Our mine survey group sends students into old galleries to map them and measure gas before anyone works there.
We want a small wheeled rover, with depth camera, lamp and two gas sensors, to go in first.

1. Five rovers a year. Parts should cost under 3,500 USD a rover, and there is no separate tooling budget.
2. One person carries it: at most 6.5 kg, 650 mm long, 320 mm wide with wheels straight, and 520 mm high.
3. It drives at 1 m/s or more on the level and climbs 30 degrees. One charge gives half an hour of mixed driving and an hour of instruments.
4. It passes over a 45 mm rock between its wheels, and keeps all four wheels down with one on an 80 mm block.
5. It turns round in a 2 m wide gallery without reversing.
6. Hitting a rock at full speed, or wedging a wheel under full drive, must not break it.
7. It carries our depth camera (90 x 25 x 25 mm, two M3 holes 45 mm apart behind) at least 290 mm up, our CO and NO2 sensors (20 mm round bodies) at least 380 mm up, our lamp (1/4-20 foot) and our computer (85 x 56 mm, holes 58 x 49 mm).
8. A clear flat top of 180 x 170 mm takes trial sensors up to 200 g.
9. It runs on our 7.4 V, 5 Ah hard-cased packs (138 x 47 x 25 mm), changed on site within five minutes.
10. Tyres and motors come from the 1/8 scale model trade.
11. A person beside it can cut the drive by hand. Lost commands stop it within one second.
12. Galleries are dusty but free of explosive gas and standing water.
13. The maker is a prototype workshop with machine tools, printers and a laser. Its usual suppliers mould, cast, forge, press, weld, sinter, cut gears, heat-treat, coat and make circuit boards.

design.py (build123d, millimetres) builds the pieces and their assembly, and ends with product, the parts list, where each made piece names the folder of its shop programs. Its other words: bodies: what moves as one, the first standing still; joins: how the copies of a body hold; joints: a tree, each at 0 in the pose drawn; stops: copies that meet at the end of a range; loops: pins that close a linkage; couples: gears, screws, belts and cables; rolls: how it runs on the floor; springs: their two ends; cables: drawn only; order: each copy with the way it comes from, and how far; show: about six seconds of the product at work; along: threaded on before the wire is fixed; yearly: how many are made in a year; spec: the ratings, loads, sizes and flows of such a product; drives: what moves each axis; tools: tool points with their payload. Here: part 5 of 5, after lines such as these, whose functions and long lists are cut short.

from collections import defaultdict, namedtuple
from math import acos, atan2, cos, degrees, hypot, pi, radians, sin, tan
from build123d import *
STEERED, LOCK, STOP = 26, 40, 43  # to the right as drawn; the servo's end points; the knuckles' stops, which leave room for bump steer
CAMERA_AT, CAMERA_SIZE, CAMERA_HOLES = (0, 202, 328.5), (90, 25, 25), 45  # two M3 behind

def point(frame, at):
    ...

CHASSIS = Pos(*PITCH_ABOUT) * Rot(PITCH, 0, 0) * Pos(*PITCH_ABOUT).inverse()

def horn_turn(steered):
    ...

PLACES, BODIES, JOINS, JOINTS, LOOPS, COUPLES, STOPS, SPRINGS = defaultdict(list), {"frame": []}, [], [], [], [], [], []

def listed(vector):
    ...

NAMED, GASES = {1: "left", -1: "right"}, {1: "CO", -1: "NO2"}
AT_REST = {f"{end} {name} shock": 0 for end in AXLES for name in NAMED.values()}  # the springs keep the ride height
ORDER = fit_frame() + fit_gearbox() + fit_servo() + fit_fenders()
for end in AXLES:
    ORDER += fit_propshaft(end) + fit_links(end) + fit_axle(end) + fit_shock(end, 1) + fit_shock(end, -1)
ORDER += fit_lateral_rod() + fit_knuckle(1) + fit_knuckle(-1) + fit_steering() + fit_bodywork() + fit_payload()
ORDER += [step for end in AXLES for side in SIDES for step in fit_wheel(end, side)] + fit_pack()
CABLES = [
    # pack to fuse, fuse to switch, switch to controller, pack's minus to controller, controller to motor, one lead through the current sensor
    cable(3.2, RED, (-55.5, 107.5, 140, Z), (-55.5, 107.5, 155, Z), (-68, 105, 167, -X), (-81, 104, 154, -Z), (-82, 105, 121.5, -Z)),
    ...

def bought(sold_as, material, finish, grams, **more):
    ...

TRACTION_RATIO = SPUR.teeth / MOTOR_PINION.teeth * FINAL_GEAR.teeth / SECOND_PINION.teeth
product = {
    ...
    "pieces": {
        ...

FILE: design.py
        **{f"{gas} sensor{part}": bought(f"electrochemical {gas} gas sensor module, 5 V, analogue output", "ABS", finish, grams) for gas in GASES.values()
           for part, finish, grams in (("", "#23262e plastic", 14), (" cap", "#1d55c0 plastic", 1), (" filter", "white plastic", 0.2))},
    },
    "bodies": BODIES,
    "joins": JOINS,
    "joints": JOINTS,
    "stops": STOPS,
    "loops": LOOPS,
    "couples": COUPLES,
    "springs": SPRINGS,
    "cables": CABLES,
    "order": ORDER,
    # Traction is stated at the gearbox's output. The axles make 2.2 N m and 183 rpm (1.3 m/s) of it; a 30 degree climb at 5.5 kg asks 2 N m of the wheels.
    "drives": [  # the peak is the stalled motor's; the slipper passes 0.6 N m of it, a little more than the tyres do
        {"joint": "traction", "by": ["Motor-1", "Motor shaft-1"], "rated": round(0.045 * TRACTION_RATIO * 0.9, 2), "peak": round(0.26 * TRACTION_RATIO * 0.9, 2), "speed": round(11000 * 6 / TRACTION_RATIO)},
        {"joint": "steering", "by": ["Servo case-1", "Servo output-1"], "rated": 0.7, "peak": 2, "speed": 375},
    ],
    "rolls": {"along": [0, -1, 0], "wheels": [["rear left wheel", "Tyre-3"], ["rear right wheel", "Tyre-4"]], "driven_by": "rear left wheel"},
    "tools": [{"on": "Camera-1", "at": listed(point(CHASSIS, CAMERA_AT)), "payload_kg": 0}],
    "show": [
        {"move": {**AT_REST, "traction": driven, "steering": round(horn_turn(steered) - horn_turn(STEERED))}, "seconds": seconds, **more}
        for driven, steered, seconds, more in ((0, 0, 0.8, {"light": True}), (-1800, 0, 3, {"steady": True}), (-1980, -30, 1.1, {}), (-2160, STEERED, 1.3, {}))
    ],
    "spec": {"grams": 5500, "volts": 7.4,
             "loads": [{"joint": "traction", "newton_metres": 0.6}, {"joint": "steering", "newton_metres": 2}]},  # the slipper's setting, and the stalled servo
}
